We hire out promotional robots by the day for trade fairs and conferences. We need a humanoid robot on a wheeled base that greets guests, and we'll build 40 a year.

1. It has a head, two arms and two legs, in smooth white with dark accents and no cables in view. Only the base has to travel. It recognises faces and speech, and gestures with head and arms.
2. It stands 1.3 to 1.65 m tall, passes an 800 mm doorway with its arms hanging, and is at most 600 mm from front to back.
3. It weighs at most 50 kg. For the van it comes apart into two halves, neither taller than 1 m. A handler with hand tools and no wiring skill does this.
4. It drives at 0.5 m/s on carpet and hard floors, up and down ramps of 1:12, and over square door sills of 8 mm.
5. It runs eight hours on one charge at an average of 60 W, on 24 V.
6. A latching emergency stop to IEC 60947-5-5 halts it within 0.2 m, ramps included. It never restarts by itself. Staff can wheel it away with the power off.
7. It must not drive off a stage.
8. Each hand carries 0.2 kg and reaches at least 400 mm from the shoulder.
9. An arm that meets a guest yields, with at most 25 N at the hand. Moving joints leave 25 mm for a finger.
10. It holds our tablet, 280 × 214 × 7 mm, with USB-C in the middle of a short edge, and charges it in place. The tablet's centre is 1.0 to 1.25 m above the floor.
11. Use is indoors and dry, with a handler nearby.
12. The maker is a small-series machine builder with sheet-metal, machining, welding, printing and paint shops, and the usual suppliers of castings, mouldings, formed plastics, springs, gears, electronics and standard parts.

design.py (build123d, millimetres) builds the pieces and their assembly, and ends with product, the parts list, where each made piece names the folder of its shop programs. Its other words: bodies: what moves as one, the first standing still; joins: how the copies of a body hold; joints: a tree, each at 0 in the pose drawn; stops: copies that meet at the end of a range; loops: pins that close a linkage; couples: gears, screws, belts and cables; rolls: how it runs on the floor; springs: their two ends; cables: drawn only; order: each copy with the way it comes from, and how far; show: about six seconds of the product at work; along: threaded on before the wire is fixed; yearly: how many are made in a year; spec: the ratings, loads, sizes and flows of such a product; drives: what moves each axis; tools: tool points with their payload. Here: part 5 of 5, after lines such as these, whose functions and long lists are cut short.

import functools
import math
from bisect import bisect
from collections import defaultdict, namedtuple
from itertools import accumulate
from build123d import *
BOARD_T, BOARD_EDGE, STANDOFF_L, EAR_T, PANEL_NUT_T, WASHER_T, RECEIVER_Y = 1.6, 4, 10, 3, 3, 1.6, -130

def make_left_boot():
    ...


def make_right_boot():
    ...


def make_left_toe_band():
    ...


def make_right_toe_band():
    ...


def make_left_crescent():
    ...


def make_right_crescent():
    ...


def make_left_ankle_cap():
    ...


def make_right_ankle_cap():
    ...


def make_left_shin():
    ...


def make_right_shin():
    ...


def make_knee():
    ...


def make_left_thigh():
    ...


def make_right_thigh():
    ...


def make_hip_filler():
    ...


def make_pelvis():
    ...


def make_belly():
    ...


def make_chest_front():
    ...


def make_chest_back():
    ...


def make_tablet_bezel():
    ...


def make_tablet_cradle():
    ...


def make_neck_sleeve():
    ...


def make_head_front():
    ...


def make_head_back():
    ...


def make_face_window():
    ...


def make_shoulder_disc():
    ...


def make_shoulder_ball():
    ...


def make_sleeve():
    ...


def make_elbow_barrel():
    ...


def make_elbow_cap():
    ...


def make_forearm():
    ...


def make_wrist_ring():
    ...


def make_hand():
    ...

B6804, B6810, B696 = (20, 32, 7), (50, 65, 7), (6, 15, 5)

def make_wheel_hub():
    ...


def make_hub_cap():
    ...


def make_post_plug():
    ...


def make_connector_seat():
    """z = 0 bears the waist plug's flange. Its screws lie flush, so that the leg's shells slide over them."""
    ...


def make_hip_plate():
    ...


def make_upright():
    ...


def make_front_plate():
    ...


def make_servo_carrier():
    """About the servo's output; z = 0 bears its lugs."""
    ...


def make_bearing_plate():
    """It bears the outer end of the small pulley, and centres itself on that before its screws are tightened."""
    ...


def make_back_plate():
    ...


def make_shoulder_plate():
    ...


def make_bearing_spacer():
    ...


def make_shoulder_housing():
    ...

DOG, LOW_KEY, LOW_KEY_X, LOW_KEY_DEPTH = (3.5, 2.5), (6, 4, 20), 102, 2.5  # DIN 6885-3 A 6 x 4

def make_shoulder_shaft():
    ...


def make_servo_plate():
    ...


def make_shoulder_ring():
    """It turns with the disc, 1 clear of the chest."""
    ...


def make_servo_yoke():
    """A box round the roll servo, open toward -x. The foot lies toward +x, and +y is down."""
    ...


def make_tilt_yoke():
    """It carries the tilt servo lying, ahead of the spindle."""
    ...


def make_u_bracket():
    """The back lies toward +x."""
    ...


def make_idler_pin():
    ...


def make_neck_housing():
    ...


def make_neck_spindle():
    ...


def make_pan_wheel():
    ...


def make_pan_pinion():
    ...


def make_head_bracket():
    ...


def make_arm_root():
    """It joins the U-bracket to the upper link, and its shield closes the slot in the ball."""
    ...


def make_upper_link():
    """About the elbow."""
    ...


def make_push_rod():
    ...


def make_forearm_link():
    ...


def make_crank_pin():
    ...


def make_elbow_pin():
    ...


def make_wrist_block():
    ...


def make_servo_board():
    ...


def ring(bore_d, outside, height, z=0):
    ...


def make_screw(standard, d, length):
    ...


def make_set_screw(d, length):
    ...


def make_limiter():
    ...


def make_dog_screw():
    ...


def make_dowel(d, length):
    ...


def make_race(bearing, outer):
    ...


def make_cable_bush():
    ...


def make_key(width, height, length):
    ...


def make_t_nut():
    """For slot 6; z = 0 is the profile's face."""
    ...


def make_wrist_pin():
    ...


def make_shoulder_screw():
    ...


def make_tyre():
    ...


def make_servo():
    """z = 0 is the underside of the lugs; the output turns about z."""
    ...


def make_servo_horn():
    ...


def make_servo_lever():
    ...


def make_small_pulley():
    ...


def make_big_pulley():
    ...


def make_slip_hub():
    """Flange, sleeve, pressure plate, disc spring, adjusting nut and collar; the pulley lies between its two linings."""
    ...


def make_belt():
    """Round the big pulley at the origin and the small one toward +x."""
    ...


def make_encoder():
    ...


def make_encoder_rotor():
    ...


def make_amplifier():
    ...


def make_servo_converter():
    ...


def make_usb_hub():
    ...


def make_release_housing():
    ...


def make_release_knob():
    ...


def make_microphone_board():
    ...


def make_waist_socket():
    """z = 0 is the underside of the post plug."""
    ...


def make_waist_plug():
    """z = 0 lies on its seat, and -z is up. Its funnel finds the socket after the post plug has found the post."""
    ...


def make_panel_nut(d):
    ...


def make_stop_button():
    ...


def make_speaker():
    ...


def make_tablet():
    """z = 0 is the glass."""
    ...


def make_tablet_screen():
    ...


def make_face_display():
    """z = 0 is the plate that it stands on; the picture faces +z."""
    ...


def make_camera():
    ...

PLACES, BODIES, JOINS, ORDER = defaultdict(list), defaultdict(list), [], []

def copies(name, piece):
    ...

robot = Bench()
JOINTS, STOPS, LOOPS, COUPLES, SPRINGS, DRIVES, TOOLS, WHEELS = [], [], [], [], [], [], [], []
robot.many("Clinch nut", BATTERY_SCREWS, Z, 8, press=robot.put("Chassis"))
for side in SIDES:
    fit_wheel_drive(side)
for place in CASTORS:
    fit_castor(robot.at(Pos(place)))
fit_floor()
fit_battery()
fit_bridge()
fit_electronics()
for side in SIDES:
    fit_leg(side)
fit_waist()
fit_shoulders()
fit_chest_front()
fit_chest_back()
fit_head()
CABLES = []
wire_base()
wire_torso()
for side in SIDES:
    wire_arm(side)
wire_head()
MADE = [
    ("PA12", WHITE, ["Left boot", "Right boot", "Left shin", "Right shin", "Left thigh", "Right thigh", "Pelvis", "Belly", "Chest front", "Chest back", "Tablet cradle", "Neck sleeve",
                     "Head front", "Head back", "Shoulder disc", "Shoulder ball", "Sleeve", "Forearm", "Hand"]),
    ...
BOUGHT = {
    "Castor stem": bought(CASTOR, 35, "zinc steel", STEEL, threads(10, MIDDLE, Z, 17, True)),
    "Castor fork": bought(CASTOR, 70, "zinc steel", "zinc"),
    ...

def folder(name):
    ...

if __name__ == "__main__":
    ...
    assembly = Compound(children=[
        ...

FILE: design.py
        *copies("Release housing", make_release_housing()),  # Release housing
        *copies("Release knob", make_release_knob()),  # Release knob
        *copies("Wheel hub", make_wheel_hub()),  # Wheel hub
        *copies("Tyre", make_tyre()),  # Tyre
        *copies("Hub cap", make_hub_cap()),  # Hub cap
        *copies("Countersunk screw M6x16", make_screw("ISO10642", 6, 16)),  # Countersunk screw M6x16
        *copies("Left boot", make_left_boot()),  # Left boot
        *copies("Left toe band", make_left_toe_band()),  # Left toe band
        *copies("Left crescent", make_left_crescent()),  # Left crescent
        *copies("Left ankle cap", make_left_ankle_cap()),  # Left ankle cap
        *copies("Tapping screw 3.5x9.5", make_screw("TAPPING", 3.5, 9.5)),  # Tapping screw 3.5x9.5
        *copies("Left shin", make_left_shin()),  # Left shin
        *copies("Knee", make_knee()),  # Knee
        *copies("Left thigh", make_left_thigh()),  # Left thigh
        *copies("Hip filler", make_hip_filler()),  # Hip filler
        *copies("Right boot", make_right_boot()),  # Right boot
        *copies("Right toe band", make_right_toe_band()),  # Right toe band
        *copies("Right crescent", make_right_crescent()),  # Right crescent
        *copies("Right ankle cap", make_right_ankle_cap()),  # Right ankle cap
        *copies("Right shin", make_right_shin()),  # Right shin
        *copies("Right thigh", make_right_thigh()),  # Right thigh
        *copies("Pelvis", make_pelvis()),  # Pelvis
        *copies("Insert M4", ring(4, 5, 6, -6)),  # Insert M4
        *copies("Hip plate", make_hip_plate()),  # Hip plate
        *copies("Cable bush", make_cable_bush()),  # Cable bush
        *copies("Post plug", make_post_plug()),  # Post plug
        *copies("Waist socket", make_waist_socket()),  # Waist socket
        *copies("Connector seat", make_connector_seat()),  # Connector seat
        *copies("Countersunk screw M3x8", make_screw("ISO10642", 3, 8)),  # Countersunk screw M3x8
        *copies("Waist plug", make_waist_plug()),  # Waist plug
        *copies("Upright", make_upright()),  # Upright
        *copies("T-nut", make_t_nut()),  # T-nut
        *copies("Front plate", make_front_plate()),  # Front plate
        *copies("Amplifier", make_amplifier()),  # Amplifier
        *copies("Servo converter", make_servo_converter()),  # Servo converter
        *copies("USB hub", make_usb_hub()),  # USB hub
        *copies("Button screw M5x10", make_screw("ISO7380", 5, 10)),  # Button screw M5x10
        *copies("Belly", make_belly()),  # Belly
        *copies("Stop button", make_stop_button()),  # Stop button
        *copies("Panel nut M22", make_panel_nut(22)),  # Panel nut M22
        *copies("Button screw M4x16", make_screw("ISO7380", 4, 16)),  # Button screw M4x16
        *copies("Shoulder plate", make_shoulder_plate()),  # Shoulder plate
        *copies("Dowel 6x12", make_dowel(6, 12)),  # Dowel 6x12
        *copies("Dowel 5x12", make_dowel(5, 12)),  # Dowel 5x12
        *copies("Dowel 6x20", make_dowel(6, 20)),  # Dowel 6x20
        *copies("Cap screw M5x20", make_screw("ISO4762", 5, 20)),  # Cap screw M5x20
        *copies("Neck housing", make_neck_housing()),  # Neck housing
        *copies("Button screw M4x12", make_screw("ISO7380", 4, 12)),  # Button screw M4x12
        *copies("Neck bearing outer ring", make_race(B6810, outer=True)),  # Neck bearing outer ring
        *copies("Neck bearing inner ring", make_race(B6810, outer=False)),  # Neck bearing inner ring
        *copies("Neck spindle", make_neck_spindle()),  # Neck spindle
        *copies("Pan wheel", make_pan_wheel()),  # Pan wheel
        *copies("Shoulder housing", make_shoulder_housing()),  # Shoulder housing
        *copies("Shoulder bearing outer ring", make_race(B6804, outer=True)),  # Shoulder bearing outer ring
        *copies("Shoulder bearing inner ring", make_race(B6804, outer=False)),  # Shoulder bearing inner ring
        *copies("Bearing spacer", make_bearing_spacer()),  # Bearing spacer
        *copies("Servo plate", make_servo_plate()),  # Servo plate
        *copies("Encoder", make_encoder()),  # Encoder
        *copies("Encoder rotor", make_encoder_rotor()),  # Encoder rotor
        *copies("Set screw M3x4", make_set_screw(3, 4)),  # Set screw M3x4
        *copies("Low key", make_key(*LOW_KEY)),  # Low key
        *copies("Servo carrier", make_servo_carrier()),  # Servo carrier
        *copies("Bearing plate", make_bearing_plate()),  # Bearing plate
        *copies("Servo", make_servo()),  # Servo
        *copies("Servo horn", make_servo_horn()),  # Servo horn
        *copies("Small pulley", make_small_pulley()),  # Small pulley
        *copies("Button screw M3x16", make_screw("ISO7380", 3, 16)),  # Button screw M3x16
        *copies("Big pulley", make_big_pulley()),  # Big pulley
        *copies("Slip hub", make_slip_hub()),  # Slip hub
        *copies("Belt", make_belt()),  # Belt
        *copies("Chest front", make_chest_front()),  # Chest front
        *copies("Speaker", make_speaker()),  # Speaker
        *copies("Tapping screw 2.9x9.5", make_screw("TAPPING", 2.9, 9.5)),  # Tapping screw 2.9x9.5
        *copies("Tablet cradle", make_tablet_cradle()),  # Tablet cradle
        *copies("Tablet", make_tablet()),  # Tablet
        *copies("Tablet screen", make_tablet_screen()),  # Tablet screen
        *copies("Tablet bezel", make_tablet_bezel()),  # Tablet bezel
        *copies("Tapping screw 2.2x9.5", make_screw("TAPPING", 2.2, 9.5)),  # Tapping screw 2.2x9.5
        *copies("Shoulder ring", make_shoulder_ring()),  # Shoulder ring
        *copies("Shoulder shaft", make_shoulder_shaft()),  # Shoulder shaft
        *copies("Shoulder disc", make_shoulder_disc()),  # Shoulder disc
        *copies("Servo yoke", make_servo_yoke()),  # Servo yoke
        *copies("Compression limiter", make_limiter()),  # Compression limiter
        *copies("Idler bearing outer ring", make_race(B696, outer=True)),  # Idler bearing outer ring
        *copies("Idler bearing inner ring", make_race(B696, outer=False)),  # Idler bearing inner ring
        *copies("Arm root", make_arm_root()),  # Arm root
        *copies("U-bracket", make_u_bracket()),  # U-bracket
        *copies("Idler pin", make_idler_pin()),  # Idler pin
        *copies("Shoulder ball", make_shoulder_ball()),  # Shoulder ball
        *copies("Tapping screw 2.2x6.5", make_screw("TAPPING", 2.2, 6.5)),  # Tapping screw 2.2x6.5
        *copies("Sleeve", make_sleeve()),  # Sleeve
        *copies("Upper link", make_upper_link()),  # Upper link
        *copies("Elbow servo", make_servo()),  # Elbow servo
        *copies("Servo lever", make_servo_lever()),  # Servo lever
        *copies("Elbow barrel", make_elbow_barrel()),  # Elbow barrel
        *copies("Tapping screw 2.9x16", make_screw("TAPPING", 2.9, 16)),  # Tapping screw 2.9x16
        *copies("Push rod", make_push_rod()),  # Push rod
        *copies("Shoulder screw", make_shoulder_screw()),  # Shoulder screw
        *copies("Elbow pin", make_elbow_pin()),  # Elbow pin
        *copies("Forearm link", make_forearm_link()),  # Forearm link
        *copies("Crank pin", make_crank_pin()),  # Crank pin
        *copies("Wrist block", make_wrist_block()),  # Wrist block
        *copies("Wrist pin", make_wrist_pin()),  # Wrist pin
        *copies("Tapping screw 2.9x13", make_screw("TAPPING", 2.9, 13)),  # Tapping screw 2.9x13
        *copies("Elbow cap", make_elbow_cap()),  # Elbow cap
        *copies("Forearm", make_forearm()),  # Forearm
        *copies("Wrist ring", make_wrist_ring()),  # Wrist ring
        *copies("Hand", make_hand()),  # Hand
        *copies("Washer M6", ring(6.4, 12, WASHER_T)),  # Washer M6
        *copies("Wave washer", ring(6.4, 12, 0.5)),  # Wave washer
        *copies("Tapping screw 2.9x25", make_screw("TAPPING", 2.9, 25)),  # Tapping screw 2.9x25
        *copies("Dog screw", make_dog_screw()),  # Dog screw
        *copies("Back plate", make_back_plate()),  # Back plate
        *copies("Servo board", make_servo_board()),  # Servo board
        *copies("Pan pinion", make_pan_pinion()),  # Pan pinion
        *copies("Button screw M3x12", make_screw("ISO7380", 3, 12)),  # Button screw M3x12
        *copies("Chest back", make_chest_back()),  # Chest back
        *copies("Neck sleeve", make_neck_sleeve()),  # Neck sleeve
        *copies("Tilt yoke", make_tilt_yoke()),  # Tilt yoke
        *copies("Head bracket", make_head_bracket()),  # Head bracket
        *copies("Face display", make_face_display()),  # Face display
        *copies("Microphone board", make_microphone_board()),  # Microphone board
        *copies("Head front", make_head_front()),  # Head front
        *copies("Insert M3", ring(3, 4, 6, -6)),  # Insert M3
        *copies("Camera", make_camera()),  # Camera
        *copies("Face window", make_face_window()),  # Face window
        *copies("Head back", make_head_back()),  # Head back
    ])

product = {
    "name": "Humanoid event robot on a wheeled base",
    "yearly": 40,
    "pieces": {**{name: {"folder": folder(name), "material": material, "finish": finish} for material, finish, names in MADE for name in names}, **BOUGHT},
    "bodies": dict(BODIES),
    "joins": JOINS,
    "joints": JOINTS,
    "stops": STOPS,
    "loops": LOOPS,
    "couples": COUPLES,
    "springs": SPRINGS,
    "drives": DRIVES,
    "tools": TOOLS,
    "rolls": {"along": [0, -1, 0], "wheels": WHEELS},

    # Supply: the 24 V 20 Ah battery (40 A; charged through the charge socket) feeds the base board through the 50 A main switch and the 30 A fuse F1.
    # 24 V logic, 3 A, behind the 5 A fuse F5: J5 -> converter -> 5 V 5 A for the computer, and 12 V 5 A up the right leg for the amplifier (2 A),
    #   on to the chest's hub (1.5 A, with the tablet), and from there through the neck to the head's hub (0.6 A, with display, camera and microphones).
    # 24 V drives, 26 A at most, behind the 35 A relays K1 and K2 in series, with a precharge resistor across K2:
    #   J2, J3 (10 A fuses) -> wheel drivers (8 A; PWM, direction and tacho on J7, J8) -> one lead to each gear motor, with its three phases and Hall sensors;
    #   J4 (15 A fuse, 9.6 A) -> up the right leg -> servo converter -> 7.4 V 30 A -> servo board, with the serial bus from J9.
    # Stop: one contact of the button (J6, up the right leg) feeds K1's coil, the other K2's coil and both brakes (J12, J13); the break contacts of charge socket (J10) and release knob (J20) cut both.
    #   K1 holds itself, so nothing restarts until the handler presses the reset button (J11). The controller reads the rails behind K1 and K2, and finds a welded contact.
    # Brakes: without current they hold 2 x 0.1 N m x 50 / 0.093 m = 108 N. That stops the robot from 0.58 m/s within 0.11 m, and holds it on 1:8. With the drives cut, the arms sink.
    #   The knob in the door lifts both brakes through Bowden cables, with or without current, and the robot can then be wheeled by hand.
    # 7.4 V and bus, 8 x 3.5 A at stall: each servo has a 5 A fuse and a lead of 0.5 mm2 with a 6.5 A plug at each end (J3 to J10). The pitch servos pass both on to the encoders;
    #   the leads of roll and elbow run through the shoulder shafts, that of the tilt through the neck.
    # 5 V from U1: the base board's controller, the cliff sensors (front J14, J15; rear J18, J19) and the two sonars (J16, J17).
    #   The front ones see the floor 130 ahead of each tyre, in its track; the rear ones 80 behind and 55 outside each castor, which does for 0.25 m/s in reverse and in turns.
    # USB, with 5 V from the computer or from a powered hub: computer -> that controller, scanner, receiver, and up the left leg to the chest's hub -> tablet, amplifier (-> two speakers), and the head's hub
    #   -> face display, microphones, camera. Both legs' leads part at the waist as the upper body is lifted. The chassis is tied to ground by a plated hole of the base board.
    "cables": CABLES,
    "order": ORDER,
    "show": [
        {"move": {"roll": 300, "neck pan": -35}, "seconds": 1.4},
        {"move": {"right shoulder pitch": 95, "right elbow": 65, "neck tilt": -10}, "seconds": 1.2},
        {"move": {"right shoulder roll": 28, "right elbow": 35}, "seconds": 0.6},
        {"move": {"right shoulder roll": 0, "right elbow": 65}, "seconds": 0.6},
        {"move": {"right shoulder pitch": 0, "right elbow": 0, "left shoulder pitch": 45, "left shoulder roll": 25, "left elbow": 55, "neck pan": 45, "neck tilt": 0}, "seconds": 1.6},
        {"move": {"left shoulder pitch": 0, "left shoulder roll": 0, "left elbow": 0, "neck pan": 0, "neck tilt": 10}, "seconds": 1},
        {"move": {"neck tilt": 0}, "seconds": 0.5}],
    "spec": {"grams": 41000, "volts": 24, "watts": 60, "run_hours": 8},
}
